**Background**
Small factories that run their own assembly cells want a six-axis collaborative robot arm that works beside people, moving parts between fixtures and machines. They keep their machines running themselves and pay for every repair, so a failed joint must not send the whole arm away.

**Goals**
- Carry 5 kg at the tool flange, and reach 850 mm from the base axis with the tool pointing down.
- Turn every axis a full turn each way, at up to 180°/s.
- Repeat a position within ±0.1 mm.
- Hold its posture when the power is cut, and stop when it touches a person (ISO 10218-1, ISO/TS 15066).
- Let an operator change grippers by hand without tools. One careless movement must not release the gripper.
- Let the factory's fitter exchange any joint on site within two hours, with hand tools.
- Carry a 6 mm air hose from the table to the wrist, and a closed case for a circuit of 12 × 16 × 6 mm beside the tool.

**Constraints**
- Mass at most 22 kg with cable and tool fittings. Foot within Ø170 mm.
- Table: four M8 on Ø132, two Ø8 pins. Tool flange: ISO 9409-1-50-4-M6, with an eight-pin M8 socket giving up to 24 V at 600 mA.
- Supply from the existing cabinet: 48 V, 600 W, with a two-wire serial bus.
- IP54, indoors.
- 2,500 arms a year, at a factory cost of about €7,500.
- The maker machines aluminium and assembles by hand at benches. A tool set dearer than €30,000 is allowed only for pieces needed at least 5,000 times a year.

**Design reasoning**

**How far the load hangs out**

Axis distances of 425 and 392.25 mm, with a last step of 94.65 mm, put a downward tool 912 mm from the shoulder axis. The wrist lies 109 mm to the side, so the tool is 918 mm from the base axis. The excess over 850 mm lets the arm rise for a gripper: with one 150 mm long, about 900 mm remains.

The payload puts 50 N × 0.912 m = 46 N m on the shoulder. The arm's own weight adds an estimated 55 N m, so the shoulder must hold about 101 N m continuously. At the elbow, the payload alone makes 50 × 0.487 = 24 N m. At wrist 1, the face of the tool changer can stand 138 mm from the axis, which gives 7 N m, or an estimated 9 N m with the wrist's own weight.

**Six joints from two modules**

Motors in the base, driving through belts or shafts, would lighten the arm. But they tie the axes together, limit full turns and make exchanging one joint a strip-down. Each joint therefore gets its own complete drive.

Six tailored joints would need six sets of tools. One common size fails on mass: a large module weighs an estimated 2.5 kg more than a small one, so three more would bring 18.75 kg to about 26 kg. Two sizes, three of each, work. The elbow takes a large one, because the small gear is rated at 11 N m. Each joint piece then runs at 7,500 or more a year, above the 5,000 from which the brief allows tool sets dearer than €30,000.

**Torque without backlash**

A planetary gear with three arcminutes of play would move the tool 0.8 mm at 912 mm. Strain wave gears avoid that, and they leave a hollow centre. With the ring as output their ratio is 101, so 180°/s means 30 × 101 = 3,030 rpm at the motor.

The large motor gives 1.4 N m × 101 × 0.75 = 106 N m, rated at 105, and 150 N m at peak. It runs at 3,800 rpm unloaded on 48 V, so 3,030 rpm uses 38 V. In the small joints the gear sets the limits, 11 and 28 N m. The gear's own crossed-roller bearing carries the tilting load. Two ball bearings carry the motor shaft, and a wave spring, 50 N in the large size and 20 N in the small, preloads them through the floating rear ring.

An optical encoder reads the motor. An 18-bit magnetic one reads the output, where one step is 0.02 mm at the tool.

**Holding still without power**

A spring-applied disc brake bites at once, but six of them are dear and long. Instead, a light spring-steel star sits on each motor shaft, and a spring lifts a collared pin into its path. A solenoid holds the pin clear while power is on.

The star slips between bronze washers, so that the catch does not shock the gear. In a large joint, 2 faces × 0.2 × 183 N × 16.8 mm gives 1.23 N m, or 124 N m at the output. The price is free travel: up to 120° at the motor is 1.2° at the joint, too much where the whole arm hangs on it.

**Wires through two full turns**

Slip rings would allow endless turning, which nobody asks for, and they add cost and wear. Supply and bus wires run through a central tube of Ø18 bore in the large joints and Ø10 in the small. They lie loose between a grommet on the board and a tie or clamp on the neighbouring link. Except at the elbow, the slack forms a coil that winds and unwinds. A fuse stands before each step to thinner wire. The controller limits travel, as there are no hard stops.

**Housings that are also the arm**

Each housing is a tee. Its gear end drives one neighbour and its side port carries the other, so only the elbow needs a separate bend. It is die-cast in A380 with 3.2 mm walls. That asks for draft on every core, 0.6 mm of stock on machined faces, and bores reached from its three openings. The polypropylene caps are moulded.

Ten M4 screws join a large coupling through keyholes. At 3 N m each clamps about 3,750 N, so friction holds 10 × 3,750 × 0.15 × 0.051 = 287 N m against the 150 N m peak. Eight M3 hold about 83 N m against 28. A 4.3 mm seam admits a spanner 3 mm thick. A slide ring and rubber band then close it.

**Two tubes, joined two ways**

The upper tube is 6061, Ø86 with a 5 mm wall, and has a flange welded to each end. Welding softens the alloy, but 150 N m makes only 6 MPa in the tube. The flanges are faced and drilled after welding, which makes the shoulder and elbow axes parallel.

The forearm tube is Ø75 with a 2.5 mm wall. Its wrist end is 7075, which does not weld well, so the laps are bonded and cross-pinned. Even 150 N m of twist loads a 20 mm lap at about 1 MPa. The elbow bend is needed only 2,500 times a year and its hollow is curved. It is therefore cast in A356 round a core and machined, with no pressure die.

**A tool that cannot drop**

Screwing each gripper on would need a key. Here a tool plate enters 2.5 mm off centre, and a jaw pushes it under a fixed lip. Lips sloped at 30° draw it up against the hub. A cam lever presses the jaw with 310 N through disc springs and rests 20° past its crest. A sprung catch must be slid aside before the lever opens.

Fabric wraps hold the air hose without holes in the tubes. The circuit's case has a room of 14 × 20 × 7 mm. Shut all round, it would leave the circuit without supply, so a 6 mm hole in its side takes a rubber bush. Wires up to 3 mm across pierce the bush's skin, which keeps the hole closed.

**Building and exchanging a joint**

Seal, stator, shaft, cover and gear go in first, then output, brake, encoders and board. The front bearing's retaining compound sets only after the gear has centred the shaft.

The arm grows outward from the base. Coupling screws are started, their heads pass the keyholes, and the joint is twisted home by 8° or 11° and tightened. The upper tube bolts on plainly, with twelve M4 screws at each end. Wires are plugged in before the caps close. For repair, the fitter slides back the band, takes off the split slide ring, opens the cap, unplugs the wires, loosens the coupling screws and reverses the twist; at the upper tube he undoes its screws. Inside, set screws free both encoders, and the cable tube slides out of its bearing.

**Against the brief**

The model does not yet have the changes that are needed before release: its large joints still have the pin catch instead of disc brakes, and its air hose lacks the guided loops.

- **Payload:** to be tested. With the tool down, the estimated 101 N m leaves 4% below the shoulder's rating. With the wrist tilted outward, the changer's face stands about 955 mm from the shoulder axis, and the need grows to about 103 N m. The disc brake that the elbow needs adds to this: 0.48 kg more at 0.425 m would use up the last 2 N m. Once that brake is chosen, the sum has to be redone; over 105 N m, the links must lose weight or the shoulder needs a stronger motor and gear. A load held further out draws on the peak rating or must be lighter.
- **Reach:** met, 918 mm at the flange.
- **Speed:** met by the motors' voltage; to be tested with the 600 W limit, within which the controller must plan.
- **Full turns:** missed by the arm. Each joint alone allows them, with the life of its twisting wires to be tested. But the arm meets itself at the elbow near 160° each way, the table, 89 mm under the shoulder axis, stops the upper arm just below level, and the fitted air hose has no slack for whole turns. Before release, the hose needs longer, guided loops, whose length has to be worked out and which may catch on fixtures. Letting the elbow pass would take a new layout of the arm, as wrist 2 lies only 27 mm beside the upper tube's axis, so the buyer must say whether 160° is enough there, and about half a turn in all at the shoulder.
- **Repeatability:** to be tested.
- **Holding without power:** missed. The shoulder's free travel alone lets the tool sink up to 19 mm, before any slip, and can trap a hand on a fixture. The star's grip is also to be tested, as it rests on a friction value of 0.2. Before release, the large joints must get spring-applied disc brakes after all, with a margin over 103 / 101 = 1.02 N m at the motor; they add cost, length and weight, and their room in the module has to be worked out. Whether the wrists can keep the pin is still to be asked of the buyer, as its free travel moves the changer's face about 2 mm at wrist 1.
- **Stopping on contact:** to be tested. Force is judged from motor current, which is cheaper and coarser than torque sensors.
- **Tool change:** met; release takes two separate movements.
- **Joint exchange in two hours:** to be tested. It needs a thin spanner.
- **Hose and circuit:** the wraps carry the hose to the wrist; its slack over the working range is to be tested. The case has the room, and a wire opening closed by a rubber bush.
- **Mass:** met, an estimated 18.75 kg, with 3.25 kg left for the disc brakes. **Foot:** met, Ø149 mm, or about Ø151 over the cable bush.
- **Table, flange, socket and supply:** met, with four M8 holes and two Ø8 pin holes on Ø132, four M6 on Ø50 with the standard's Ø6 pin hole, eight pins with 24 V at 0.6 A, and 48 V × 12.5 A = 600 W beside a two-wire RS-485 bus.
- **IP54:** to be tested. Gaskets squeezed from 2 to 1.35 mm, shaft seals and seam bands serve it.
- **Cost:** not costed; bought parts, castings, machining and bench hours have yet to be added up against the €7,500, disc brakes included. Two repeated modules, cast housings, the wrists' pin brake and wires without slip rings serve it.

design.py (build123d, millimetres) builds the pieces and their assembly, and ends with product, the parts list, where each made piece names the folder of its shop programs. Part 1 of 3:

FILE: design.py
"""Six-axis collaborative arm, 5 kg at 850 mm, with hose wraps and a manual tool changer."""

import functools
import math
from types import SimpleNamespace as Sizes

from build123d import *


# Axes
SHOULDER_HEIGHT = 89.159
UPPER_ARM = 425
FOREARM = 392.25
SHOULDER_OFFSET = 135.85
WRIST_OFFSET = 109.15
WRIST_STEP = 94.65
TOOL_FACE = 82.3
ELBOW_OFFSET = SHOULDER_OFFSET + WRIST_STEP - WRIST_OFFSET
POSE = {"base": 26.2, "shoulder": -34.2, "elbow": 88.1, "wrist 1": 144.7, "wrist 2": -89.5, "wrist 3": 127}
TRAVEL, SPEED, RATIO = 360, 180, 101

# Bus sockets: their pegs, from the middle of the pins, and the amps of a contact
MINI_FIT = Sizes(name="Mini-Fit", peg=3, pegs=[(10.05, 0)], amps=13)  # with Plus contacts
NANO_FIT = Sizes(name="Nano-Fit", peg=1.7, pegs=[(8.43, -1.25), (8.43, 1.25)], amps=6)

# Joint modules: z runs from the output to the cap, x to the side port; the origin is where the two axes cross.
LARGE = Sizes(
    name="Large", r=58, out=68, port=SHOULDER_OFFSET - 68, blend=26, rim=36,
    lip=3.5, gap=4.3, nose=0.6,  # seam: rim of the output flange, gap for a spanner 3 thick over the washers, seat of the slide ring
    slide=1, band_r=56, band=1.4,  # slide ring, and the seam band as moulded: about 2 % under it
    screw=4, ring_r=51, ring_n=12, ring_start=0, keyholes=[a for a in range(0, 360, 30) if a % 180], keyhole=8.6, twist=8, pilot_r=45, dish=(31, 3),
    cap=((-0.6, 49, 15), (-2.3, 57.3, 8.4), (-5.4, 61.8, 5.2), (-10.5, 63.6, 4)),  # sections: radius beyond r, height, slope
    post_r=49.5, posts=(45, 135, 225, 315), standoff=12,
    gear_front=-62, gear_back=-28, gear_r=55, gear_ring=22, spline_r=42.5, out_r=38.5, out_n=16, flex_r=31.75, wave=10, rollers=(36, 7),  # size 25
    stator_r=42.5, stack=13, winding=5.5, air_r=31.5, rotor_bore=25.5,
    shaft_r=15, shoulder_r=16.5, shaft_bore=12, wave_bore=14, tube_r=10, tube_bore=9,
    bearing=(30, 42, 7), tube_bearing=(20, 27, 4), seal=(30, 40, 4), inner_seal=(28, 35, 4), circlip=(28.6, 1.5, 3.5),
    slip_r=19, slip_n=3, slip_strip=0.4, slip_height=1.8,  # nested wave springs of the brake
    arms=3, star=(18.5, 5, 3),  # brake star: radius of its ring, root of an arm, fillet
    cup_r=46.5, tie_r=49.5, ties=(30, 120, 210, 300), window=(24, 42), bridge_z=24, board_r=53, board_hole=8, grip=2.5,
    pin_r=34, pin_at=90, disc_r=27, reader_r=24, reader_at=140, magnet_r=17, leads_at=255, notch=10,
    land=(24, 21.5, 30), fet_pitch=6, port_socket=15, tube_socket=(37, 180), motor_socket=19.5, brake_socket=((-30, 34), 0),
    bus=MINI_FIT, wrist_socket=(26, 120), motor_wire=(18, 11.7), lead_lengths=(54, 40),  # AWG and amps; motor and brake
    rated=105, peak=150,  # 1.4 and 2 N m of the motor through a gear of 75 %
)
SMALL = Sizes(
    name="Small", r=37.5, out=47.5, port=WRIST_STEP - 47.5, blend=17, rim=24,
    lip=2.5, gap=4.3, nose=0.6,
    slide=0.8, band_r=36, band=1.2,
    screw=3, ring_r=32, ring_n=8, ring_start=22.5, keyholes=[22.5 + a for a in range(0, 360, 45)], keyhole=6.8, twist=11, pilot_r=27, dish=(17, 1.5),
    cap=((-0.5, 39, 11), (-2, 48, 3), (-4.7, 53.3, 0.6), (-9.5, 55, 0)),
    post_r=29, posts=(60, 180, 300), standoff=10,
    gear_front=-43.5, gear_back=-20, gear_r=35, gear_ring=15, spline_r=25, out_r=22, out_n=8, flex_r=17.8, wave=6.5, rollers=(28, 5),  # size 14
    stator_r=25, stack=8, winding=4, air_r=17.5, rotor_bore=13,
    shaft_r=8.5, shoulder_r=9.75, shaft_bore=6.5, wave_bore=8, tube_r=6, tube_bore=5,
    bearing=(17, 26, 5), tube_bearing=(12, 18, 4), seal=(17, 25, 3), inner_seal=(16, 22, 3), circlip=(16.2, 1, 2.3),
    slip_r=11.5, slip_n=2, slip_strip=0.2, slip_height=1, arms=4, star=(11.5, 3.2, 2),
    cup_r=28.3, tie_r=29.7, ties=(45, 135, 225, 315), window=(16, 32), bridge_z=16, board_r=33, board_hole=5.5, grip=2.2,
    pin_r=20, pin_at=105, disc_r=15.8, reader_r=14.5, reader_at=50, magnet_r=11.5, leads_at=255, notch=6,
    land=(16.2, 12.8, 17), fet_pitch=4, port_socket=9.7, tube_socket=(24.5, 150), motor_socket=12.3, brake_socket=((19.5, 16.5), 180),
    bus=NANO_FIT, wrist_socket=None, motor_wire=(24, 2), lead_lengths=(51, 32),
    rated=11, peak=28,  # the limits of the gear
)
RIM_SLOPE = 22  # the rear of a housing rises toward its port
CROTCH = 1
WALL = 3.2
CORE_DRAFT, RIB_DRAFT, CAP_DRAFT = 1.3, 3, 2
STOCK, ROOT = 0.6, 0.8  # left on cast faces that are machined; radius in cast corners
PILOT, PILOT_SEAT, PILOT_PLAY = 2, 2.5, 0.02  # spigot in a side port, depth of its seat, and its play a side
LEAD = 0.5  # lead-in chamfers
TIGHT, SNUG, BOND, RETAINED = 0.015, 0.005, 0.025, 0.012  # on the radius: press fit, bearing journal, glue gap, bonded bearing seat
CENTRED, FLOATING, SLIP, TRACK = 0.008, 0.005, 0.01, 0.05  # play a side: gear and cover, rear bearing, brake end; seal tracks are h11
CLEAR = {2.5: 2.9, 3: 3.4, 4: 4.5, 6: 6.6}  # clearance holes
HEAD = {2.5: (5, 2.7), 3: (6, 3.2), 4: (7.6, 4.3), 6: (11, 4.5)}  # counterbores
CAPTIVE_WASHER = {3: (6, 0.6), 4: (8, 0.8)}  # ISO 10644, small series: it passes a keyhole and bridges its slot
PORT_THREAD, TIE_THREAD, POST_THREAD = 8.5, 8.5, 6.5
CAP_WALL, CAP_BEAD, CAP_WELL, WELL_FLOOR = 2.2, (1.5, 2.8), 6.6, 2
CAP_RELIEF, CAP_RIB, CAP_PAD = 0.5, (180, 3.2, 55), (215, 18, 35)  # on the skirt of a small cap: angle, width at the foot, top
GASKET, GASKET_SQUEEZED = 2, 1.35  # closed-cell foam
RING_SPAN, RING_LAND = 359, 0.6  # the slide ring runs on a land of the output flange
REGISTER, SEAL_HUB, SPIGOT, PRELOAD_GAP = 1.5, 2, 2.5, 1  # on the output flange and the motor cover
STAR, STAR_TIP, WASHER, FLAT = 1.5, 2.2, 0.8, 0.6  # the friction washers are keyed to two flats on the shaft
PIN_D, PIN_STEM, PIN_COLLAR, PIN_STROKE, PIN_FILLET = 4, 3, 7.5, 2.2, 0.4
PIN_BUSH, BUSH_TOP, COVER_DOWEL, REAMED_UNDER = (6, 6), 1, (2.5, 8), 0.02
SPRING_D, SPRING_WIRE, SPRING_FITTED = 5.5, 0.35, 3
SOLENOID_D, SOLENOID_LENGTH, SOLENOID_THREAD, SOLENOID_HEXAGON = 13, 17, 10, (11, 5)
SET_SCREW, KEY_AT, KEY_HOLE, DISC_SCREW, RING_SCREW = (2, 3), 158, 3, 2.1, 1.4  # both encoders come off for service
BOARD, PAD, READER_HOLE, LEAD_NOTCH = 1.6, 1, 6, 6
BRIDGE, TIE_SLOT, GROMMET_LIP = 3, (3, 8), 1.2
for size in (LARGE, SMALL):  # heights through the module
    size.end = size.lip + size.gap - size.out
    size.nose_r = size.gear_r + 1
    size.mark_r = size.nose_r - 2
    size.seam = RING_LAND + size.gap + size.nose - 0.2
    size.seat_r, size.tube_seat_r = size.bearing[1] / 2 + RETAINED, size.tube_bearing[1] / 2 + RETAINED
    size.rear_seat_r, size.spigot_r = size.bearing[1] / 2 + FLOATING, size.stator_r + BOND - CENTRED
    size.gear_thread = 3 * size.screw - 2.5
    size.web = size.gear_back + size.seal[2] + 1
    size.rotor_z = size.web + size.bearing[2] + 2
    size.stack_z = size.rotor_z + 2
    size.rear_z = size.stack_z + size.stack + 3
    size.rear_top = size.rear_z + size.bearing[2]
    size.deck = size.rear_top + 1.5
    size.barrel_top = size.deck - 3.5
    size.star_z = size.deck + 6.5
    size.disc_top = size.deck + 14
    size.plate_z = size.deck + 16.5
    size.plate_top = size.plate_z + 3
    size.tube_end = size.deck + 24
    size.board_z = size.deck + 26.5
    size.land_top = size.board_z - 0.8 * PAD
    size.well_z = size.board_z + BOARD + size.standoff + WELL_FLOOR
    size.channel_r = (size.cup_r + size.r - WALL) / 2

# Base
BASE_R, BASE_RIM, BASE_POCKET, BASE_FLOOR = 74.5, 16.5, 10, 4
BASE_TOP = SHOULDER_HEIGHT - LARGE.out
BOLT_R, BOLT_HOLE, BASE_PINS, BASE_PIN = 66, 8.5, (135, 315), (8, 7)  # four M8 on 132, two 8 H7 pin holes
POCKET = ((58.3, 11), (76, 31))  # corners of a bolt pocket: radius, half width
TROUGH_R, TROUGH_BALL, TROUGH_DEPTH = 65, 6, 3.5
CABLE_AT, CABLE_Z, CABLE_D, BUSH_D, BUSH_LENGTH = 225, 8.3, 8, 11, 5
SADDLE_R, SADDLE_SPAN, SADDLE_FOOT, SADDLE_GRIP = 36, 19, 2.4, 0.5
EARTH_AT, EARTH_LUG, EARTH_WASHER = (30, 300), 1, 0.4
GROMMET_AT, GROMMET_R, GROMMET_TOP, GROMMET_SLOT = (-84, -85), 30, 2.5, 16

# Arm
UPPER_R, UPPER_WALL, TUBE_FLANGE, TUBE_NECK = 43, 5, 3.5, 7
UPPER_LENGTH = UPPER_ARM - 2 * (LARGE.port + TUBE_NECK)
TUBE_BORE, MOUNT, MOUNT_Z = UPPER_R - UPPER_WALL - 2, (12, 10, 4), 5  # tie mounts
FORE_R, FORE_WALL, FORE_LAP = 37.5, 2.5, 20
BEND_FACE, BEND_END, BEND_WALL, BEND_RING, BEND_SEAT = ELBOW_OFFSET - LARGE.out, 66, 4.5, 12, 22
BEND_SECTIONS = (  # circles through the bend: inner and outer point, as x and depth under the joint face
    ((58, -2), (-58, -2)), ((58, 2), (-57, 14)), ((58.2, 5), (-49, 38)), ((58.6, 8), (-32, 61)),
    ((59.5, 10.5), (-8, 79)), ((62, 12.5), (24, 89.5)), ((68, BEND_FACE - 40), (68, BEND_FACE + 40)),
)
BEND_BORES = LARGE.pilot_r - 2, FORE_R - FORE_WALL - 2  # as cast
SLEEVE_R, SLEEVE_RIM, SLEEVE_BORE, EPOXY = 40, 2.5, FORE_R - FORE_WALL - 2.5, 0.1
END_RIM = 9  # from the port of wrist 1 to the tube
CROSS_PIN, CROSS_PIN_IN = (4, 8), 8  # pins clock each glued lap and back it up, so far in from its mouth
FORE_LENGTH = FOREARM - SMALL.port - END_RIM - BEND_END - SLEEVE_RIM

# Tool flange, ISO 9409-1-50-4-M6; z from its face toward the wrist
TOOL_HEIGHT, TOOL_RING, TOOL_SPIGOT, TOOL_RECESS = TOOL_FACE - SMALL.out, 9.5, (31.5, 6.5), (15.75, 6.5)
TOOL_SEAM = TOOL_HEIGHT - TOOL_RING
TOOL_CIRCLE, TOOL_THREAD, TOOL_SOCKET_Z, TOOL_SOCKET_FLAT, TOOL_SCREW_Z = 25, 9, 18, 36.3, 4.5
TOOL_SCREWS, TOOL_PIN, TOOL_FLAT_WIDTH, TOOL_SPOT = (45, 135, 225, 315), (6, 6.5), 12, 0.5
TOOL_WIRE_HOLE, TOOL_BOARD_THREAD, TOOL_COIL_Z, TOOL_BUS_SOCKET = 5.5, 5.5, 26.5, (NANO_FIT, (9, -10.5), 180)
TOOL_ROOM, TOOL_LEDGE, TOOL_NECK, TOOL_BOARD_R, TOOL_BOARD_SCREWS = 24, 15, 7, 23.5, (19.8, (90, 270))

# Tool changer; z from the tool face toward the wrist
CHANGER_R, CHANGER_PLATE, CHANGER_HUB, CHANGER_HEIGHT = 41, 5, 9, 17
PLATE_R, PLATE_RIM, PLATE_NECK, PLATE_HEIGHT, WEDGE = 31.5, 2, 29.5, 9.5, 30  # the tool plate and the cone under its rim
SOCKET_R, LIP_R, PLATE_WAY, PLATE_SHIFT = 31.8, 29.7, 110, 2.5  # it goes in off centre, and the jaw pushes it under the fixed lip
DOWEL_LENGTH, DOWEL_OUT, KEY_R = 12, 3, 21  # one dowel clocks the changer on the flange, one the tool plate by a slot
COLLAR_SPAN, COLLAR_LIP_SPAN, COLLAR_SCREWS, COLLAR_SCREW_R = (148, 381), (247, 333), (157, 255, 310, 365), 37
COLLAR_SINK, COLLAR_THREAD, LIP_RUNOUT, LEDGE_START, LEDGE_DEPTH = 6.8, 7, 5, 131, 10.5
JAW_PIVOT, JAW_R, JAW_HEIGHT, JAW_PLAY, JAW_SWING = (36.5, 30), 39, 9.8, 0.1, 8.6
JAW_INNER, JAW_END, JAW_LIP_SPAN, JAW_SPRING, JAW_SPRING_FITTED = SOCKET_R + 0.5, 146, (84, 129), (62, -7.6), 5.5
LEVER_PIVOT, LEVER_ARM, LEVER_THICK, LEVER_BEND, LEVER_FLARE, LEVER_KNOB = (48.5, 120), 48.5, 3.6, 47, (16, 45), 2.6
CAM_R, CAM_THROW, OVER_CENTRE, LEVER_SWING = 7.2, 3, 20, 206  # shut, the lever is past the crest of its cam
PIVOT_D, PIVOT_THREAD, PIVOT_LENGTH = 6, 5, JAW_HEIGHT + 2 * JAW_PLAY
DISC, DISCS, DISC_FITTED, BUTTON_HEAD, BUTTON_STEM = (8, 3.2, 0.5), 5, 0.57, 2, (3, 3.7)  # 310 N between cam and jaw
BUTTON_R = LEVER_PIVOT[0] - CAM_R - CAM_THROW * math.cos(math.radians(OVER_CENTRE))
DISC_FLOOR, JAW_LOW = BUTTON_R - BUTTON_HEAD - DISCS * DISC_FITTED, -CHANGER_PLATE - PIVOT_LENGTH
CATCH_SPAN, CATCH_HEIGHT, CATCH_SCREWS, CATCH_SHOULDER, CATCH_TRAVEL = (32.5, 43, 50, 102), 3.8, (37.5, (58, 82)), 4, 2.5
CATCH_PIN_AT, CATCH_PIN, CATCH_SPRING_FITTED, BARB = (44, 68), (3, 14), 8, 0.6
LIGHT_SPRING, SPRING_ROOM = (2.5, 0.3), 2.7  # of jaw and catch: across, wire
BLOCK_AT, BLOCK_SIZE, BLOCK_HEIGHT, BLOCK_LID, BLOCK_CORNER = (-13.5, -52), (30, 28), 17, 6, 3
BLOCK_SCREWS, BLOCK_ROOM, BLOCK_FIXING = (22, 20), (14, 20, 7), ((-10.8, -4), (-10.8, 4))
BLOCK_THREAD, ROOM_CORNER = 6, 3.5
BLOCK_BUSH, BLOCK_BUSH_Z = (3, 6, 5), 6.5  # wire bush: room for the wires, hole, depth; and its height in the block

# Wraps and hose
WRAP, HOSE_D, CHANNEL_R, WRAP_LAP, TAPE = 0.5, 6, 4.5, 22, 0.8
WRAP_GRIP = 0.15  # a wrap is pulled this much tighter than its tube
UPPER_WRAP = Sizes(r=UPPER_R - WRAP_GRIP, start=111, length=214, channel=223)
FORE_WRAP = Sizes(r=FORE_R - WRAP_GRIP, start=103, length=206, channel=0)
HOSE_LOOP = (
    (-70, -80, 8), (-77, -88, 67), (-95, -85, 103), (-126, -70, 118), (-185, -35, 104), (-233, 6, 66), (-256, 45, 18),
    (-237, 50, 4), (-187, 48, 3), (-121, 57, 3), (-57, 84, 4), (15, 116, 42),
)
HOSE_ELBOW = ((335, -24, -43), (340, 20, -70), (364, 55, -100))
HOSE_END = ((405, 60, 25), (457, 65, 45), (511, 65, 59), (563, 56, 84))

# Nets, in the order of their pins
BUS, PHASES, COIL = ("+48V", "GND", "BUS_A", "BUS_B"), ("MOTOR_U", "MOTOR_V", "MOTOR_W"), ("+12V", "BRAKE")
FUSED = "+48V_FUSED"  # what a board passes on to thinner wires
TOOL_LINES = ("AI2", "AI3", "DI1", "DI0", "+24V", "DO1", "DO0", "GND")

UP = (Align.CENTER, Align.CENTER, Align.MIN)


def tan(angle):
    return math.tan(math.radians(angle))


def polar(r, angle, *z):
    return (r * math.cos(math.radians(angle)), r * math.sin(math.radians(angle)), *z)


def around(r, angles, *z):
    return [polar(r, a, *z) for a in angles]


def evenly(n, start=0):
    return [start + 360 * k / n for k in range(n)]


def chamfered(corners):
    """Points (r, z) of an outline whose corners may carry a chamfer as a third number."""
    points = []
    for before, corner, after in zip(corners[-1:] + corners[:-1], corners, corners[1:] + corners[:1]):
        if len(corner) == 2:
            points.append(corner)
            continue
        for other in (before, after):
            share = corner[2] / math.dist(corner[:2], other[:2])
            points.append(tuple(c + (o - c) * share for c, o in zip(corner[:2], other[:2])))
    return points


def half_section(corners):
    with BuildSketch(Plane.XZ) as section:
        Polygon(*chamfered(corners), align=None)
    return section.sketch


def cast_section(corners):
    """A half section whose corners may carry a radius as a third number."""
    with BuildSketch(Plane.XZ) as section:
        Polygon(*(corner[:2] for corner in corners), align=None)
        for r, z, radius in (corner for corner in corners if len(corner) == 3):
            fillet(section.vertices().sort_by_distance((r, z, 0))[0], radius)
    return section.sketch


def ring_section(inner, outer, low, high, edge=0):
    extra = (edge,) if edge else ()
    return half_section([(inner, low, *extra), (outer, low, *extra), (outer, high, *extra), (inner, high, *extra)])


def sloped(height, slope):
    """A plane through the axis at that height, rising toward +x."""
    return Plane((0, 0, height), x_dir=(1, 0, tan(slope)), z_dir=(-tan(slope), 0, 1))


def sloped_disc(r, height, slope):
    """The cut of that plane through an upright cylinder."""
    with BuildSketch(sloped(height, slope)) as disc:
        Ellipse(r / math.cos(math.radians(slope)), r)
    return disc.sketch


def sector(inner, outer, start, end):
    with BuildSketch() as part_ring:
        with BuildLine():
            arcs = [CenterArc((0, 0), r, start, end - start) for r in (inner, outer)]
            Line(arcs[0] @ 0, arcs[1] @ 0)
            Line(arcs[0] @ 1, arcs[1] @ 1)
        make_face()
    return part_ring.sketch


def rib(inner, outer, width, low, high, draft):
    """A round-ended rib along +x, standing on low and as wide as given at its top."""
    with BuildPart() as web:
        with BuildSketch(Plane.XY.offset(low)):
            with Locations(((inner + outer) / 2, 0)):
                SlotCenterToCenter(outer - inner, width + 2 * (high - low) * tan(draft))
        extrude(amount=high - low, taper=draft)
    return web.part


def creases(part):
    """The edges at which two faces meet at an angle."""
    normals = {}
    for face in part.faces():
        for edge in face.edges():
            normals.setdefault(edge, []).append(face.normal_at(edge @ 0.5))
    return ShapeList(edge for edge, pair in normals.items() if pair[0].dot(pair[-1]) < 0.7)


# Housing

def tee(r, low, high, port, blend):
    """Two equal barrels, blended tightly in the crotches and widely on the flanks."""
    reach = 2 * (r + CROTCH) - blend
    with BuildPart() as barrel:
        with Locations((0, 0, low)):
            Cylinder(r, high - low, align=UP, rotation=(0, 0, 180))
        with BuildSketch(Plane.XZ):
            Polygon((0, -blend), (2 * r, -reach), (2 * r, reach), (0, blend), align=None)
        extrude(amount=2 * r, both=True, mode=Mode.SUBTRACT)
    with BuildPart() as branch:
        with BuildSketch(Plane.YZ):
            Circle(r)
        extrude(amount=port)
        with BuildSketch(Plane.XZ):
            Polygon((blend, 0), (reach, -2 * r), (reach, 2 * r), align=None)
        extrude(amount=2 * r, both=True, mode=Mode.INTERSECT)
    faces = [*barrel.faces().filter_by(GeomType.CYLINDER), *barrel.faces().filter_by(Axis.Z),
        *branch.faces().filter_by(GeomType.CYLINDER), *branch.faces().filter_by(Axis.X)]
    arc = [1, math.sqrt(0.5), 1]
    for y in (-r, r):
        for side in (-1, 1):
            net = [[(a, b, side * (a + c)), (a, b, side * a), (a + c, b, side * a)] for a, b, c in ((r, 0, CROTCH), (r, y, CROTCH), (0, y, blend))]
            faces.append(Face.make_bezier_surface(net, [[u * v for v in arc] for u in arc]))
        edges = [Edge.make_bezier((0, y, side * blend), (0, y, 0), (blend, y, 0), weights=arc) for side in (-1, 1)]
        faces.append(Face(Wire([Edge.make_line((0, y, -blend), (0, y, blend)), *edges])))
    return Solid(Shell(faces))


def rear_core(j):
    """The room behind the web: motor pocket, and the channel round the motor barrel with its screw ribs."""
    top = j.rim + j.r * tan(RIM_SLOPE) + 2
    wall_r = j.r - WALL + (top - j.board_z) * tan(CORE_DRAFT)
    barrel_top, hub_top = j.barrel_top + STOCK, j.web + j.bearing[2]
    hub_r = j.bearing[1] / 2 + 3
    seat_r = j.stator_r - STOCK / 2
    with BuildPart() as core:
        revolve(cast_section([
            (0, j.web - 0.5), (j.seal[1] / 2 - 1.7, j.web - 0.5), (j.seal[1] / 2 - 1.5, j.web + STOCK),
            (hub_r - 3.8, j.web + STOCK, ROOT), (hub_r - 3.3, hub_top),
            (hub_r, hub_top), (hub_r + 0.5, j.web, 1), (j.stator_r - 1.4 - (j.stack_z - j.web) * tan(RIB_DRAFT), j.web, 1),
            (j.stator_r - 1.2, j.stack_z + STOCK), (seat_r - (barrel_top - j.stack_z) * tan(2.2), j.stack_z + STOCK), (seat_r, barrel_top),
            (j.cup_r, barrel_top), (j.cup_r + (barrel_top - j.web) * tan(CORE_DRAFT), j.web, ROOT),
            (wall_r - (top - j.web) * tan(CORE_DRAFT), j.web, ROOT), (wall_r, top), (0, top),
        ]), Axis.Z)
        for angle in evenly(j.ring_n):
            high, wide = (barrel_top, j.screw + 2.5) if angle in j.ties else (j.gear_back + j.gear_thread + 5.5, 2 * j.screw - 0.5)
            add(rib(j.stator_r + j.screw + 1.2, j.r, wide, j.web - 1, high, 2), rotation=(0, 0, angle), mode=Mode.SUBTRACT)
        fillet([edge for edge in creases(core.part) if (edge @ 0.5).Z < j.barrel_top and math.hypot((edge @ 0.5).X,
            (edge @ 0.5).Y) > j.cup_r], ROOT - 0.2)
    return core.part


def gear_core(j):
    """The gear's bore and the seal's as cast."""
    mouth_r, seal_r = j.gear_r - 0.3, j.seal[1] / 2
    with BuildPart() as core:
        revolve(cast_section([
            (0, j.end - 2), (mouth_r, j.end - 2), (mouth_r - (j.gear_back - j.end) * tan(1.7), j.gear_back - STOCK, ROOT),
            (seal_r - 0.4, j.gear_back - STOCK),
            (seal_r - 0.8, j.web - 1 - STOCK), (seal_r - 1.5, j.web - 1 - STOCK), (seal_r - 1.7, j.web - 0.5), (0, j.web - 0.5),
        ]), Axis.Z)
    return core.part


def port_core(j):
    """The side port between its screw lobes, the wire window, and a slot beside it that leaves a tie bridge."""
    with BuildPart() as lobed:
        Cone(j.r - WALL - j.port * tan(CORE_DRAFT), j.r - WALL, j.port + 2, align=UP)
        for angle in evenly(j.ring_n, j.ring_start):
            add(rib(j.pilot_r + j.screw - 0.4, j.r + 2, 2 * j.screw, -1, j.port + 3, CORE_DRAFT), rotation=(0, 0, angle), mode=Mode.SUBTRACT)
    with BuildPart() as core:
        add(Plane.YZ * lobed.part)
        Cylinder(j.r - 0.4, 3 * j.r, rotation=(0, 0, 180), mode=Mode.SUBTRACT)
        width, top = j.window
        with BuildSketch(Plane.YZ.offset(j.r - 6)):
            with Locations((0, (top - width / 2) / 2)):
                RectangleRounded(width, top + width / 2, 6)
        extrude(amount=7, taper=-RIB_DRAFT)
        with BuildSketch(Plane.YZ.offset(j.r - 8)):
            with Locations((width / 2 + BRIDGE + TIE_SLOT[0] / 2, j.bridge_z)):
                RectangleRounded(*TIE_SLOT, 1.2)
        extrude(amount=9, taper=-CAP_DRAFT)
    return core.part


def housing_skin(j):
    with BuildPart() as skin:
        add(tee(j.r, -j.out, j.r + 15, j.port + STOCK, j.blend))
        split(bisect_by=sloped(j.rim, RIM_SLOPE), keep=Keep.BOTTOM)
        split(bisect_by=Plane.XY.offset(j.end - STOCK), keep=Keep.TOP)
    return skin.part


def make_housing(j):
    seal_r, bearing_r, hub_top = j.seal[1] / 2, j.seat_r, j.web + j.bearing[2]
    faced_r = j.r - WALL - 1
    with BuildPart() as housing:
        add(housing_skin(j))
        for core in (rear_core, gear_core, port_core):
            add(core(j), mode=Mode.SUBTRACT)
        revolve(half_section([  # seats of gear, seal, bearing, stator and cover
            (0, j.end - 2), (j.r + 1, j.end - 2), (j.r + 1, j.end + j.nose), (j.nose_r, j.end + j.nose),
            (j.nose_r, j.end), (j.gear_r, j.end, 0.3), (j.gear_r, j.gear_back),
            (seal_r, j.gear_back, LEAD), (seal_r, j.web - 1), (seal_r - 1, j.web - 1), (seal_r - 1, j.web),
            (bearing_r, j.web), (bearing_r, hub_top - LEAD), (bearing_r + 1, hub_top + LEAD),
            (bearing_r + 1, j.stack_z), (j.stator_r + BOND, j.stack_z), (j.stator_r + BOND, j.barrel_top, 0.3),
            (faced_r, j.barrel_top), (faced_r, j.barrel_top + 2), (0, j.barrel_top + 2),
        ]), Axis.Z, mode=Mode.SUBTRACT)
        with Locations(Rot(0, 0, j.leads_at) * Pos(j.stator_r - 2, 0, j.barrel_top - LEAD_NOTCH)):  # way out for the motor leads
            Box(j.cup_r - j.stator_r + 2.4, j.notch, LEAD_NOTCH + 1, align=(Align.MIN, Align.CENTER, Align.MIN), mode=Mode.SUBTRACT)
        port_face = Plane.YZ.offset(j.port)
        split(bisect_by=port_face, keep=Keep.BOTTOM)
        with Locations(port_face):
            Hole(j.pilot_r, PILOT_SEAT)
            Cone(j.pilot_r - 0.2, j.pilot_r + 0.8, 1, mode=Mode.SUBTRACT)
            with PolarLocations(j.ring_r, j.ring_n, j.ring_start):
                Hole(j.screw / 2, PORT_THREAD)
        with Locations(*around(j.ring_r, evenly(j.ring_n), j.gear_back)):
            Cylinder(j.screw / 2, j.gear_thread, align=UP, mode=Mode.SUBTRACT)
        with Locations(*around(j.tie_r, j.ties, j.barrel_top - TIE_THREAD)):
            Cylinder(1.5, TIE_THREAD, align=UP, mode=Mode.SUBTRACT)
    return housing.part


# Cap

def cap_crown(j, inset=0):
    first = (0.3, j.rim + GASKET_SQUEEZED + CAP_BEAD[1], RIM_SLOPE)
    with BuildPart() as crown:
        loft([sloped_disc(j.r + more - inset, z - inset, slope) for more, z, slope in (first, *j.cap)])
    return crown.part


def cap_seat(j):
    return j.rim + GASKET_SQUEEZED / math.cos(math.radians(RIM_SLOPE))


def cap_relief(j):
    """A rib down from the screw on the tall side, and a raised pad beside it."""
    foot = j.rim - j.r * tan(RIM_SLOPE)
    with BuildPart() as relief:
        for angle, width, top in (CAP_RIB, CAP_PAD):
            with BuildSketch(Rot(0, 0, angle) * Pos(j.r, 0, foot)):
                Rectangle(2 * (j.r - j.post_r), width)
            extrude(amount=top - foot, taper=1)
        add(Pos(0, 0, -CAP_RELIEF) * cap_crown(j, -CAP_RELIEF), mode=Mode.INTERSECT)
    return relief.part


def cap_outside(j):
    proud, high = CAP_BEAD
    with BuildPart() as cap:
        loft([sloped_disc(j.r + proud, cap_seat(j), RIM_SLOPE), sloped_disc(j.r + proud - 0.15, cap_seat(j) + high + 0.2, RIM_SLOPE)])
        add(cap_crown(j))
        if j is SMALL:
            add(cap_relief(j))
        with Locations(*around(j.post_r, j.posts, j.well_z)):
            Cone(CAP_WELL / 2, CAP_WELL / 2 + 15 * tan(CAP_DRAFT), 15, align=UP, mode=Mode.SUBTRACT)
    return cap.part


def cap_room(j):
    boss_r = CAP_WELL / 2 + 1.6
    with BuildPart() as room:
        add(cap_crown(j, CAP_WALL))
        loft([sloped_disc(j.r - 1.4, cap_seat(j) - 1, RIM_SLOPE), sloped_disc(j.r - 1.6, cap_seat(j) + 1.4, RIM_SLOPE)])
        with Locations(*around(j.post_r, j.posts, j.well_z - WELL_FLOOR)):
            Cone(boss_r, boss_r + 15 * tan(CAP_DRAFT), 15, align=UP, mode=Mode.SUBTRACT)
            Cone(CLEAR[3] / 2 + 0.05, CLEAR[3] / 2, WELL_FLOOR, align=UP)
    return room.part


def make_cap(j):
    with BuildPart() as cap:
        add(cap_outside(j))
        add(cap_room(j), mode=Mode.SUBTRACT)
    return cap.part


def make_cap_gasket(j):
    stretch = 1 / math.cos(math.radians(RIM_SLOPE))
    with BuildPart() as gasket:
        with BuildSketch():
            Ellipse((j.r + 0.9) * stretch, j.r + 0.9)
            Ellipse((j.r - 2.3) * stretch, j.r - 2.3, mode=Mode.SUBTRACT)
        extrude(amount=GASKET)
    return gasket.part


# Seam

def make_slide_ring(j):
    with BuildPart() as ring:  # a split strip that bridges the seam from housing to flange
        revolve(ring_section(j.nose_r, j.nose_r + j.slide, -j.seam, 0), Axis.Z, RING_SPAN)
    return ring.part


def make_seam_band(j):
    with BuildPart() as band:  # stretched onto the slide ring, sunk between housing and flange; drawn unstretched
        revolve(ring_section(j.band_r, j.band_r + j.band, -j.seam, 0), Axis.Z)
    return band.part


# Output

def keyhole_sketch(j):
    with BuildSketch() as keyholes:
        for angle in j.keyholes:
            seat, entry = Vector(polar(j.ring_r, angle)), Vector(polar(j.ring_r, angle + j.twist))
            SlotCenterPoint((seat + entry) / 2, seat, CLEAR[j.screw])
            with Locations(entry):
                Circle(j.keyhole / 2)
    return keyholes.sketch


def output_flange_profile(j):
    front, back, pilot_r, hub = -j.out - PILOT, j.lip - j.out, j.pilot_r - PILOT_PLAY, j.gear_front + REGISTER
    (dish_r, dish), (_, seal_d, seal) = j.dish, j.inner_seal
    return [
        (j.tube_r + BOND, front + dish, 0.3), (dish_r - dish, front + dish), (dish_r, front),
        (pilot_r, front, LEAD), (pilot_r, -j.out), (j.r, -j.out, 0.3), (j.r, back - RING_LAND, 0.3),
        (j.nose_r, back - RING_LAND), (j.nose_r, back), (j.pilot_r, back), (j.pilot_r, hub),
        (seal_d / 2, hub, 0.3), (seal_d / 2, hub - seal), (j.tube_r + BOND, hub - seal),
    ]


def spline_seat(j):
    """Inner and outer radius of the recess that centres the output flange on the gear."""
    return j.inner_seal[1] / 2 + SEAL_HUB, j.spline_r + PILOT_PLAY


def make_output_flange(j):
    (inner, outer), top = spline_seat(j), j.gear_front + REGISTER
    with BuildPart() as flange:
        revolve(half_section(output_flange_profile(j)), Axis.Z)
        revolve(half_section([(inner, j.gear_front), (outer, j.gear_front), (outer, top - 0.3), (outer + 0.3, top), (inner, top)]),
            Axis.Z, mode=Mode.SUBTRACT)
        extrude(Pos(0, 0, -j.out) * keyhole_sketch(j), j.lip, mode=Mode.SUBTRACT)
        with Locations(Plane((0, 0, -j.out - PILOT), x_dir=(1, 0, 0), z_dir=(0, 0, -1))):
            with PolarLocations(j.out_r, j.out_n):
                CounterBoreHole(CLEAR[j.screw] / 2, HEAD[j.screw][0] / 2, HEAD[j.screw][1])
        with Locations((j.mark_r, 0, j.lip - j.out)):  # index mark
            Hole(1, j.lip)
    return flange.part


def cable_tube_profile(j):
    seat = j.dish[1] - j.out - PILOT
    return [
        (j.tube_bore, seat - 1.2, LEAD), (j.tube_r + 0.8, seat - 1.2), (j.tube_r + 0.8, seat), (j.tube_r - RETAINED, seat),
        (j.tube_r - RETAINED, j.tube_end, 0.3), (j.tube_bore, j.tube_end, 0.4),
    ]


def make_cable_tube(j):
    with BuildPart() as tube:
        revolve(half_section(cable_tube_profile(j)), Axis.Z)
    return tube.part


# Strain wave gear, hat type, with its crossed roller bearing

def raceway(j):
    """Radius and height of the roller circle, and half the diagonal of a roller."""
    return j.spline_r - 1, j.gear_back - j.gear_ring / 2 - 1.5, j.rollers[1] * math.sqrt(0.5)


def make_gear_outer_ring(j):
    r, z, half = raceway(j)
    front, back, outer = j.gear_back - j.gear_ring, j.gear_back - 2.5, j.gear_r - CENTRED
    with BuildPart() as ring:
        revolve(half_section([(r + 0.3, front), (outer, front, 0.3), (outer, back), (r + 0.3, back),
            (r + 0.3, z + half - 0.3), (r + half, z), (r + 0.3, z - half + 0.3)]), Axis.Z)
        with PolarLocations(j.ring_r, j.ring_n):
            Hole(CLEAR[j.screw] / 2)
    return ring.part


def make_gear_rollers(j):
    r, z, half = raceway(j)
    with BuildPart() as rollers:  # the row of crossed rollers as one ring
        revolve(half_section([(r - half + 0.2, z), (r + 0.1, z - half + 0.1), (r + half, z), (r + 0.1, z + half - 0.1)]), Axis.Z)
    return rollers.part


def make_flexspline(j):
    mouth, flange_r, outer = j.gear_front + 2, j.spline_r + 0.5, j.gear_r - CENTRED
    with BuildPart() as hat:
        revolve(half_section([
            (j.flex_r - 0.6, mouth), (j.flex_r, mouth), (j.flex_r, j.gear_back - 1.5), (flange_r, j.gear_back - 1.5),
            (flange_r, j.gear_back - 2.5), (outer, j.gear_back - 2.5),
            (outer, j.gear_back, LEAD), (flange_r, j.gear_back), (flange_r, j.gear_back - 0.9), (j.flex_r - 0.6, j.gear_back - 0.9),
        ]), Axis.Z)
        with PolarLocations(j.ring_r, j.ring_n):
            Hole(CLEAR[j.screw] / 2)
    return hat.part


def make_circular_spline(j):
    r, z, half = raceway(j)
    step, back, teeth = j.gear_back - j.gear_ring - 0.5, j.gear_back - 2.8, j.gear_front + j.wave + 3
    with BuildPart() as ring:  # with the inner ring of the bearing
        revolve(half_section([
            (j.flex_r + 0.2, j.gear_front), (j.spline_r, j.gear_front, LEAD), (j.spline_r, step),
            (r - 0.3, step), (r - 0.3, z - half + 0.3), (r - half, z),
            (r - 0.3, z + half - 0.3), (r - 0.3, back), (j.flex_r + 1.2, back), (j.flex_r + 1.2, teeth), (j.flex_r + 0.2, teeth),
        ]), Axis.Z)
        with Locations(*around(j.out_r, evenly(j.out_n), j.gear_front)):
            Cylinder(j.screw / 2, j.gear_thread, align=UP, mode=Mode.SUBTRACT)
    return ring.part


def make_wave_generator(j):
    low, outer, ball = j.gear_front + 2.5, j.flex_r - 0.7, j.wave / 2
    with BuildPart() as cam:  # the oval and its thin ball bearing drawn round
        revolve(ring_section(j.wave_bore, outer, low, low + j.wave, 0.3), Axis.Z)
        for z in (low, low + 0.7 * j.wave):
            revolve(ring_section(outer - 1 - ball, outer - 1, z, z + 0.3 * j.wave), Axis.Z, mode=Mode.SUBTRACT)
    return cam.part


# Motor

def make_stator(j):
    with BuildPart() as stack:
        revolve(ring_section(j.air_r, j.stator_r, j.stack_z, j.stack_z + j.stack), Axis.Z)
        with Locations((0, 0, j.stack_z)):
            with PolarLocations(j.air_r, 18):
                Box(2.4, 1.2, j.stack, align=UP, mode=Mode.SUBTRACT)
    return stack.part


def make_end_winding(j):
    with BuildPart() as coils:
        revolve(ring_section(j.air_r + 1.3, j.stator_r - 2.2, 0, j.winding, 1), Axis.Z)
    return coils.part


def make_rotor(j):
    with BuildPart() as rotor:
        revolve(ring_section(j.rotor_bore, j.air_r - 0.6, j.rotor_z, j.rotor_z + j.stack + 4, 0.3), Axis.Z)
        with Locations((0, 0, j.rotor_z)):
            with PolarLocations(j.air_r - 0.6, 20):
                Box(4, 0.5, j.stack + 4, align=UP, mode=Mode.SUBTRACT)
    return rotor.part


def washer_heights(j):
    return j.star_z - WASHER, j.star_z + STAR


def circlip_heights(j):
    low, high = washer_heights(j)
    return low - j.slip_height - j.circlip[1], high + WASHER


def circlip_grooves(j):
    """Lower edge of each groove; the wave spring holds the clips against the outer flanks."""
    low, high = circlip_heights(j)
    return low, high - 0.1


def shaft_seats(j):
    """Radius, start and end of the ground seats. Whatever is pressed on slides freely over the seal track or brake end before it."""
    wave = j.gear_front + 2.5
    return Sizes(
        inner_track=(j.wave_bore - TRACK, j.gear_front - 1, wave), wave=(j.wave_bore + TIGHT, wave, wave + j.wave),
        track=(j.shaft_r - TRACK, wave + j.wave, j.web), front=(j.shaft_r + SNUG, j.web, j.rotor_z - 2),
        rotor=(j.rotor_bore - BOND, j.rotor_z, j.rear_z - 1), rear=(j.shaft_r + SNUG, j.rear_z, j.rear_top),
        brake=(j.shaft_r - SLIP, j.rear_top, j.disc_top),
    )


def motor_shaft_profile(j):
    seats = shaft_seats(j)
    start, end = (lambda seat, *edge, k=k: (seat[0], seat[k], *edge) for k in (1, 2))
    return [
        (j.shaft_bore, seats.inner_track[1], 0.2), start(seats.inner_track, LEAD), end(seats.inner_track), start(seats.wave), end(seats.wave),
        start(seats.track, 0.2), end(seats.track), start(seats.front), end(seats.front),
        (j.shoulder_r, j.rotor_z - 2), (j.shoulder_r, j.rotor_z - 1), (j.rotor_bore + 1, j.rotor_z - 1), (j.rotor_bore + 1, j.rotor_z),
        start(seats.rotor), end(seats.rotor, 0.3), (j.shoulder_r, j.rear_z - 1), (j.shoulder_r, j.rear_z),
        start(seats.rear), end(seats.rear), start(seats.brake), end(seats.brake, 0.3), (j.shaft_bore, j.disc_top, 0.3),
    ]


def flats_start(j):
    return washer_heights(j)[0] - 0.5


def make_motor_shaft(j):
    groove, thick, _ = j.circlip
    with BuildPart() as shaft:
        revolve(half_section(motor_shaft_profile(j)), Axis.Z)
        for z in circlip_grooves(j):  # DIN 471
            revolve(ring_section(groove / 2, j.shaft_r + 1, z, z + thick + 0.1), Axis.Z, mode=Mode.SUBTRACT)
        with Locations(*around(j.shaft_r, (0, 180), flats_start(j))):
            Box(2 * FLAT, j.shaft_r, j.disc_top - flats_start(j), align=UP, mode=Mode.SUBTRACT)
    return shaft.part


def make_bearing_ring(bearing, outer):
    bore, outside, wide = bearing
    split_r = bore / 2 + 0.16 * (outside - bore)
    with BuildPart() as ring:  # the row of balls as a bead on the inner ring
        revolve(ring_section(split_r + 0.3, outside / 2, 0, wide, 0.3) if outer else ring_section(bore / 2, split_r, 0, wide, 0.2), Axis.Z)
        with Locations((0, 0, wide / 2)):
            Torus(split_r, wide / 5 + 0.03 * outer, mode=Mode.SUBTRACT if outer else Mode.ADD)
    return ring.part


def make_shaft_seal(size):
    shaft, outer, wide = size[0] / 2, size[1] / 2, size[2]
    with BuildPart() as seal:  # its open side looks toward the gear's grease
        revolve(half_section([(outer - 1, 0), (outer, 0), (outer, wide, 0.3), (shaft + 1, wide), (shaft - 0.15, 1),
            (shaft + 0.5, 0.3), (shaft + 1.6, wide - 1), (outer - 1, wide - 1)]), Axis.Z)
    return seal.part


def motor_cover_casting(j):
    """A cup that carries the rear bearing and shuts in brake and code disc."""
    low, floor, top, nose = j.barrel_top - STOCK, j.barrel_top - 1, j.plate_z + STOCK, j.barrel_top - SPIGOT
    bearing_r, lean, seat_top = j.bearing[1] / 2, (j.plate_z - j.deck) * tan(2.4), j.rear_top + PRELOAD_GAP
    with BuildPart() as cup:
        revolve(cast_section([
            (bearing_r - 0.3, j.rear_z), (bearing_r + 3, j.rear_z), (bearing_r + 3.3, floor, 0.6),
            (j.stator_r - 1.7, floor), (j.stator_r - 1.5, nose), (j.stator_r + 0.35, nose), (j.stator_r + 0.5, low), (j.cup_r, low),
            (j.cup_r - 0.5, top), (j.stator_r - 0.3, top), (j.stator_r - 0.3 - lean, j.deck, 0.8),
            (bearing_r + 3.1, j.deck), (bearing_r + 3, j.deck + PRELOAD_GAP), (bearing_r - 2.3, j.deck + PRELOAD_GAP),
            (bearing_r - 2.5, seat_top - STOCK), (bearing_r - 0.8, seat_top - STOCK),
        ]), Axis.Z)
        for angle in (*j.ties, j.pin_at):
            add(rib(j.stator_r + 3.4, j.tie_r, 5.8, low, top, 1.5), rotation=(0, 0, angle))
    return cup.part


def dowel_depth(j):
    return COVER_DOWEL[1] - (j.plate_top - j.plate_z)


def make_motor_cover(j):
    bearing_r, seat_top = j.rear_seat_r, j.rear_top + PRELOAD_GAP
    with BuildPart() as cover:
        add(motor_cover_casting(j))
        revolve(half_section([(0, j.rear_z - 1), (bearing_r + 1.3, j.rear_z - 1), (bearing_r, j.rear_z + 0.3),
            (bearing_r, seat_top), (0, seat_top)]), Axis.Z, mode=Mode.SUBTRACT)
        revolve(ring_section(j.spigot_r, j.r, j.rear_z, j.barrel_top), Axis.Z, mode=Mode.SUBTRACT)
        revolve(half_section([(0, j.plate_z - 1.5), (j.stator_r + BOND, j.plate_z - 1.5), (j.stator_r + BOND, j.plate_z, 0.3),
            (j.r, j.plate_z), (j.r, j.plate_z + 2), (0, j.plate_z + 2)]), Axis.Z, mode=Mode.SUBTRACT)
        with Locations(*around(j.tie_r, j.ties)):
            Hole(CLEAR[3] / 2)
        with Locations(polar(j.pin_r, j.pin_at, j.deck)):
            Hole((PIN_BUSH[0] - REAMED_UNDER) / 2, 5)
        with Locations(polar(j.tie_r, j.pin_at, j.plate_z)):  # the dowel lines the solenoid up with the bush
            Hole((COVER_DOWEL[0] - REAMED_UNDER) / 2, dowel_depth(j))
        with Locations(Plane(polar(j.cup_r, KEY_AT, j.disc_top - DISC_SCREW), z_dir=polar(1, KEY_AT, 0))):
            Hole(KEY_HOLE / 2, 6)
    return cover.part


# Brake

def make_brake_star(j):
    (ring_r, root, blend), tip = j.star, j.pin_r - PIN_D / 2 - 0.4
    half_arm = [(0, root / 2), (ring_r - 2, root / 2 + (root - STAR_TIP) / (tip - ring_r)), (tip, STAR_TIP / 2)]
    with BuildPart() as star:  # light, with tapered arms that spring: caught at top speed, a large one strikes with 0.11 J and 550 N
        with BuildSketch() as outline:
            with Locations(*(Rot(0, 0, angle) for angle in evenly(j.arms, j.pin_at + 180 / j.arms))):
                Polygon(*((x, -y) for x, y in half_arm), *half_arm[::-1], align=None)
            Circle(ring_r)
            fillet([v for v in outline.vertices() if math.hypot(v.X, v.Y) < tip - 1 and abs(v.Y) > 0.01], blend)
            Circle(j.shaft_r + 0.1, mode=Mode.SUBTRACT)
        extrude(amount=STAR)
    return star.part


def make_friction_washer(j):
    bore = j.shaft_r + 0.1
    with BuildPart() as washer:  # turns with the shaft, so that springs and circlips carry no torque
        with BuildSketch():
            Circle(j.slip_r)
            Circle(bore, mode=Mode.SUBTRACT)
            with GridLocations(2 * bore, 1, 2, 1):
                Rectangle(2 * FLAT, bore)
        extrude(amount=WASHER)
    return washer.part


def wave_spring_heights(j):
    return [washer_heights(j)[0] - j.slip_height + k * j.slip_strip for k in range(j.slip_n)]


def wave_washer(inner, outer, strip, rise):
    mean, crest, trough = (inner + outer) / 2, rise + 0.1, -0.1
    wave = [(-outer - 1, trough), (-mean, trough), (-mean / 2, crest), (mean / 2, trough), (mean, crest), (outer + 1, crest)]
    with BuildPart() as washer:  # three waves, drawn a little into what they press apart
        with BuildSketch(Plane.YZ):
            with BuildLine():
                under, over = (Spline([(y, z + lift) for y, z in wave], tangents=[(1, 0)] * len(wave)) for lift in (0, strip))
                add([under, over])
                Line(under @ 0, over @ 0)
                Line(under @ 1, over @ 1)
            make_face()
        extrude(amount=outer + 1, both=True)
        revolve(ring_section(inner, outer, -1, rise + 2), Axis.Z, mode=Mode.INTERSECT)
    return washer.part


def make_wave_spring(j):
    return wave_washer(j.shaft_r + 0.15, j.slip_r, j.slip_strip, j.slip_height - j.slip_n * j.slip_strip)


def make_bearing_spring(j):
    """Preloads both motor bearings through the rear outer ring, which floats."""
    return wave_washer(j.bearing[1] / 2 - 2.5, j.bearing[1] / 2 - 0.2, j.slip_strip, PRELOAD_GAP - j.slip_strip)


def make_circlip(j):
    groove, thick, wide = j.circlip
    with BuildPart() as clip:
        with BuildSketch():
            add(sector(groove / 2, groove / 2 + wide, 10, 350))
            with Locations(*around(groove / 2 + 2.3, (-21, 21))):
                Circle(1.8)
                Circle(0.85, mode=Mode.SUBTRACT)
        extrude(amount=thick)
    return clip.part


def brake_pin_profile():
    """z from the cover's floor, with the pin pushed down clear of the star. Raised, 3 of its foot stay in the bush."""
    foot, neck, stem, collar, seat = PIN_D / 2 - 0.025, PIN_D / 2, (PIN_STEM + TIGHT) / 2, PIN_COLLAR / 2, BUSH_TOP + SPRING_FITTED
    return [(0, -4.5), (foot, -4.5, 0.3), (foot, seat), (collar, seat), (collar, seat + 2),
        (neck, seat + 2), (neck, 20.5), (stem, 20.5), (stem, 25, 0.3), (0, 25)]


def make_brake_pin():
    with BuildPart() as pin:
        section = half_section(brake_pin_profile())
        roots = [section.vertices().sort_by_distance((r, 0, z))[0] for r, z in brake_pin_profile()[2:6:3]]
        revolve(section.face().fillet_2d(PIN_FILLET, roots), Axis.Z)
    return pin.part


def make_pin_bush():
    with BuildPart() as bush:
        revolve(ring_section(PIN_D / 2, PIN_BUSH[0] / 2, -PIN_BUSH[1], 0, 0.15), Axis.Z)
    return bush.part


def make_coil_spring(across, wire, fitted):
    with BuildPart() as spring:
        revolve(ring_section(across / 2 - wire, across / 2, 0, fitted), Axis.Z)
    return spring.part


def make_solenoid():
    nose, r, bore, back = SOLENOID_THREAD / 2, SOLENOID_D / 2, PIN_D / 2 + 0.1, 12 + PIN_STROKE
    with BuildPart() as case:
        revolve(half_section([(bore, -4), (nose, -4, 0.4), (nose, 0), (r, 0), (r, SOLENOID_LENGTH, LEAD),
            (0, SOLENOID_LENGTH), (0, back), (3.15, back), (3.15, 1), (bore, 1)]), Axis.Z)
        with BuildSketch(Plane.XY.offset(SOLENOID_LENGTH)):
            Circle(r + 1)
            RegularPolygon(SOLENOID_HEXAGON[0] / 2, 6, major_radius=False, mode=Mode.SUBTRACT)
        extrude(amount=-SOLENOID_HEXAGON[1], mode=Mode.SUBTRACT)
    return case.part


def make_solenoid_plunger():
    with BuildPart() as plunger:
        revolve(half_section([(PIN_STEM / 2, 1), (3, 1), (3, 12), (0, 12), (0, 5.5), (PIN_STEM / 2, 5.5)]), Axis.Z)
    return plunger.part


# Encoders, heat plate and board

def make_code_disc(j):
    with BuildPart() as disc:
        revolve(half_section([(j.shaft_r, -3.5, 0.3), (j.shaft_r + 2.5, -3.5), (j.shaft_r + 2.5, -0.8),
            (j.disc_r, -0.8), (j.disc_r, 0), (j.shaft_r, 0)]), Axis.Z)
        with Locations(Plane((j.shaft_r, 0, -DISC_SCREW), z_dir=(1, 0, 0))):
            Hole(SET_SCREW[0] / 2, 3)
    return disc.part


def make_optical_reader():
    with BuildPart() as reader:
        revolve(half_section([(0, -11.5), (2.5, -11.5, 0.4), (2.5, 0), (0, 0)]), Axis.Z)
    return reader.part


def make_encoder_ring(j):
    with BuildPart() as ring:
        revolve(half_section([(j.tube_r, -4.5), (j.tube_r + 0.9, -4.5), (j.tube_r + 0.9, -2 * RING_SCREW),
            (j.magnet_r, -2 * RING_SCREW), (j.magnet_r, 0), (j.tube_r, 0)]), Axis.Z)
        with Locations(Plane((j.magnet_r, 0, -RING_SCREW), z_dir=(1, 0, 0))):
            Hole(SET_SCREW[0] / 2, j.magnet_r)
    return ring.part


def make_magnetic_reader():
    with BuildPart() as reader:
        Box(4, 6, 2, align=(Align.CENTER, Align.CENTER, Align.MAX))
    return reader.part


def wire_notches(j):
    """Angle, width and inner radius of the notches by which wires pass heat plate and board."""
    return (0, j.window[0] - 4, j.stator_r + 1), (j.leads_at, 10, j.cup_r - 1)


def land_place(j):
    return Rot(0, 0, j.leads_at) * Pos(*j.land[:2])

def heat_plate_casting(j):
    """Lid of the motor cover, with the board's posts and a land under its transistors."""
    low, bearing_r = j.plate_z - STOCK, j.tube_bearing[1] / 2
    with BuildPart() as plate:
        revolve(half_section([
            (0, j.plate_z - 1), (j.stator_r + 0.4, j.plate_z - 1), (j.stator_r + 0.5, low), (j.board_r + 0.7, low), (j.board_r + 0.5, j.plate_top),
            (bearing_r + 2.4, j.plate_top), (bearing_r + 2.2, j.plate_top + 1), (0, j.plate_top + 1),
        ]), Axis.Z)
        for angle, width, inner in wire_notches(j):
            with BuildSketch(Rot(0, 0, angle) * Pos(inner + 10, 0, j.plate_top)):
                RectangleRounded(20, width, 3)
            extrude(amount=low - j.plate_top, taper=RIB_DRAFT, mode=Mode.SUBTRACT)
        with Locations(*around(j.post_r, j.posts, j.plate_top)):
            Cone(3.4, 3, j.board_z - j.plate_top, align=UP)
        add(land_place(j) * rib(-j.land[2] / 2, j.land[2] / 2, j.fet_pitch, j.plate_top, j.land_top, RIB_DRAFT))
        fillet(plate.edges(Select.LAST).filter_by_position(Axis.Z, j.plate_top - 0.01, j.plate_top + 0.01), 0.6)
        revolve(half_section([
            (0, j.plate_z - 2), (bearing_r - 0.25, j.plate_z - 2), (bearing_r - 0.7, j.plate_top - STOCK),
            (bearing_r - 1.2, j.plate_top - STOCK), (bearing_r - 0.9, j.plate_top + 2), (0, j.plate_top + 2),
        ]), Axis.Z, mode=Mode.SUBTRACT)
    return plate.part


def make_heat_plate(j):
    bearing_r = j.tube_seat_r
    with BuildPart() as plate:
        add(heat_plate_casting(j))
        revolve(half_section([(0, j.plate_z - 2), (bearing_r + 1.3, j.plate_z - 2), (bearing_r, j.plate_z - 0.7),
            (bearing_r, j.plate_top), (0, j.plate_top)]), Axis.Z, mode=Mode.SUBTRACT)
        revolve(ring_section(j.stator_r, j.r, j.plate_z - 2, j.plate_z), Axis.Z, mode=Mode.SUBTRACT)
        with Locations(*around(j.tie_r, j.ties)):
            Hole(CLEAR[3] / 2)
        with Locations(polar(j.pin_r, j.pin_at)):
            Hole(SOLENOID_THREAD / 2)
        with Locations(polar(j.tie_r, j.pin_at)):
            Hole((COVER_DOWEL[0] + REAMED_UNDER) / 2)
        with Locations(polar(j.reader_r, j.reader_at)):
            Hole(READER_HOLE / 2)
        with Locations(*around(j.post_r, j.posts, j.board_z)):
            Hole(1.5, POST_THREAD)
    return plate.part


def make_thermal_pad(j):
    with BuildPart() as pad:
        with BuildSketch():
            SlotCenterToCenter(j.land[2], j.fet_pitch)
        extrude(amount=PAD)
    return pad.part


def drive_board_outline(j):
    with BuildSketch() as outline:
        Circle(j.board_r)
        Circle(j.board_hole, mode=Mode.SUBTRACT)
        for angle, width, inner in wire_notches(j):
            with Locations(Rot(0, 0, angle) * Pos(inner + 10, 0)):
                RectangleRounded(20, width, 3, mode=Mode.SUBTRACT)
        with Locations(polar(j.pin_r, j.pin_at)):
            Circle(SOLENOID_D / 2 + 0.5, mode=Mode.SUBTRACT)
        with Locations(*around(j.post_r, j.posts)):
            Circle(1.6, mode=Mode.SUBTRACT)
    return outline.sketch


def bus_sockets(j):
    """Kind, middle of the pins and the way it looks: to the side port, to the cable tube, and from a large board to the wrists."""
    inward = lambda r, angle: (polar(r, angle), angle + 180)
    sockets = {"J1": (j.bus, (j.port_socket, 0), 0), "J2": (j.bus, *inward(*j.tube_socket))}
    return {**sockets, "J5": (NANO_FIT, *inward(*j.wrist_socket))} if j.wrist_socket else sockets


def peg_holes(kind, at, angle):
    with BuildSketch() as holes:
        with Locations(*(Pos(at) * Rot(0, 0, angle) * Pos(peg) for peg in kind.pegs)):
            Circle(kind.peg / 2)
    return holes.sketch


def make_drive_board(j):
    with BuildPart() as board:
        with BuildSketch():
            add(drive_board_outline(j))
            add([peg_holes(*socket) for socket in bus_sockets(j).values()], mode=Mode.SUBTRACT)
        extrude(amount=BOARD)
    return board.part


def make_wire_grommet(j):
    hole, lip, low, high = j.board_hole + 0.1, j.board_hole + GROMMET_LIP, -GROMMET_LIP, BOARD + GROMMET_LIP
    with BuildPart() as grommet:  # grips the bus wires in the board and keeps them off the rim of the turning tube
        revolve(half_section([(j.grip / 2, low, LEAD), (lip, low, LEAD), (lip, 0), (hole, 0), (hole, BOARD), (lip, BOARD),
            (lip, high, LEAD), (j.grip / 2, high, LEAD)]), Axis.Z)
    return grommet.part


def make_standoff(j):
    with BuildPart() as standoff:
        with BuildSketch():
            RegularPolygon(2.5, 6, major_radius=False)
        extrude(amount=j.standoff)
        Cylinder(1.5, 6, align=(Align.CENTER, Align.CENTER, Align.MAX))
        with Locations((0, 0, j.standoff)):
            Hole(1.5, 7)
    return standoff.part


# Base

def base_profile():
    return [(0, 0), (BASE_R, 0, LEAD), (BASE_R, BASE_RIM, 0.8), (LARGE.r, BASE_RIM), (LARGE.r, BASE_TOP, 0.3),
        (LARGE.pilot_r, BASE_TOP, LEAD), (LARGE.pilot_r, BASE_FLOOR), (0, BASE_FLOOR)]


def bolt_pocket():
    (inner, narrow), (outer, wide) = POCKET
    with BuildSketch() as pocket:
        Polygon((inner, narrow), (inner, -narrow), (outer, -wide), (outer, wide), align=None)
        fillet(pocket.vertices().group_by(Axis.X)[0], 8)
    return pocket.sketch


def base_floor_holes():
    """The two screws of the cable saddle, and the earth screw."""
    return [tuple((Rot(0, 0, CABLE_AT) * Pos(SADDLE_R, side * SADDLE_SPAN / 2)).position)[:2] for side in (-1, 1)] + [polar(*EARTH_AT)]


def make_base():
    with BuildPart() as base:
        revolve(half_section(base_profile()), Axis.Z)
        with Locations((0, 0, BASE_RIM - TROUGH_DEPTH + TROUGH_BALL)):
            Torus(TROUGH_R, TROUGH_BALL, mode=Mode.SUBTRACT)
        for angle in evenly(4):
            extrude(Pos(0, 0, BASE_POCKET) * Rot(0, 0, angle) * bolt_pocket(), BASE_RIM, (0, 0, 1), mode=Mode.SUBTRACT)
        with PolarLocations(BOLT_R, 4):
            Hole(BOLT_HOLE / 2)
        with Locations(*around(BOLT_R, BASE_PINS)):
            Hole(BASE_PIN[0] / 2, BASE_PIN[1])
        with Locations(*around(LARGE.ring_r, LARGE.keyholes, BASE_TOP)):
            Hole(LARGE.screw / 2, PORT_THREAD)
        with Locations(*base_floor_holes()):
            Hole(1.5)
        with Locations(Plane(polar(BASE_R, CABLE_AT, CABLE_Z), z_dir=polar(1, CABLE_AT, 0))):
            CounterBoreHole(CABLE_D / 2 + 0.25, BUSH_D / 2, BUSH_LENGTH, BASE_R - LARGE.pilot_r + 1)
    return base.part


def make_cable_bush():
    with BuildPart() as bush:
        revolve(ring_section(CABLE_D / 2, BUSH_D / 2 + 0.3, -BUSH_LENGTH, 0.8, 0.4), Axis.Z)
    return bush.part


def make_cable_saddle():
    arch = CABLE_Z - BASE_FLOOR
    with BuildPart() as saddle:  # two ribs bite into the jacket
        with BuildSketch(Plane.YZ):
            Rectangle(SADDLE_SPAN + 7, SADDLE_FOOT, align=(Align.CENTER, Align.MIN))
            for r, mode in ((CABLE_D / 2 + 1.5, Mode.ADD), (CABLE_D / 2, Mode.SUBTRACT)):
                Rectangle(2 * r, arch, align=(Align.CENTER, Align.MIN), mode=mode)
                with Locations((0, arch)):
                    Circle(r, mode=mode)
            Rectangle(SADDLE_SPAN, 5, align=(Align.CENTER, Align.MAX), mode=Mode.SUBTRACT)
        extrude(amount=3.5, both=True)
        with GridLocations(1, CABLE_D, 1, 2):
            Cylinder(SADDLE_GRIP, arch + 2, align=UP)
        with GridLocations(1, SADDLE_SPAN, 1, 2):
            Hole(CLEAR[3] / 2)
    return saddle.part


def make_earth_washer():
    with BuildPart() as washer:  # DIN 6798; without its teeth
        revolve(ring_section(1.6, 3, 0, EARTH_WASHER), Axis.Z)
    return washer.part


def make_table_grommet():
    with BuildPart() as grommet:  # the cap over the table's cable hole; without its sleeve in the table
        revolve(half_section([(0, 0), (GROMMET_R, 0), (GROMMET_R - 0.2, GROMMET_TOP, 0.8), (0, GROMMET_TOP)]), Axis.Z)
        with BuildSketch() as slot:
            with Locations((GROMMET_R + 3, 0)):
                SlotOverall(2 * GROMMET_R, GROMMET_SLOT)
        extrude(slot.sketch, 5, both=True, taper=-CAP_DRAFT, mode=Mode.SUBTRACT)
    return grommet.part


# Arm tubes

def tube_flange_profile(stock=0):
    """Face, pilot and screw holes are cut after welding, which makes the shoulder and elbow axes parallel."""
    pilot_r, spigot_r, bore = LARGE.pilot_r - PILOT_PLAY + stock, UPPER_R - UPPER_WALL - 0.1, TUBE_BORE
    return [
        (bore, -PILOT, 1), (pilot_r, -PILOT, LEAD), (pilot_r, -stock), (LARGE.r, -stock, 0.3), (LARGE.r, TUBE_FLANGE, LEAD), (UPPER_R, TUBE_FLANGE, 1.5),
        (UPPER_R, TUBE_NECK), (spigot_r, TUBE_NECK), (spigot_r, TUBE_NECK + 4, LEAD), (bore, TUBE_NECK + 4, LEAD),
    ]


def make_tube_flange():
    with BuildPart() as flange:
        revolve(half_section(tube_flange_profile()), Axis.Z)
        with PolarLocations(LARGE.ring_r, LARGE.ring_n):
            Hole(CLEAR[LARGE.screw] / 2)
    return flange.part
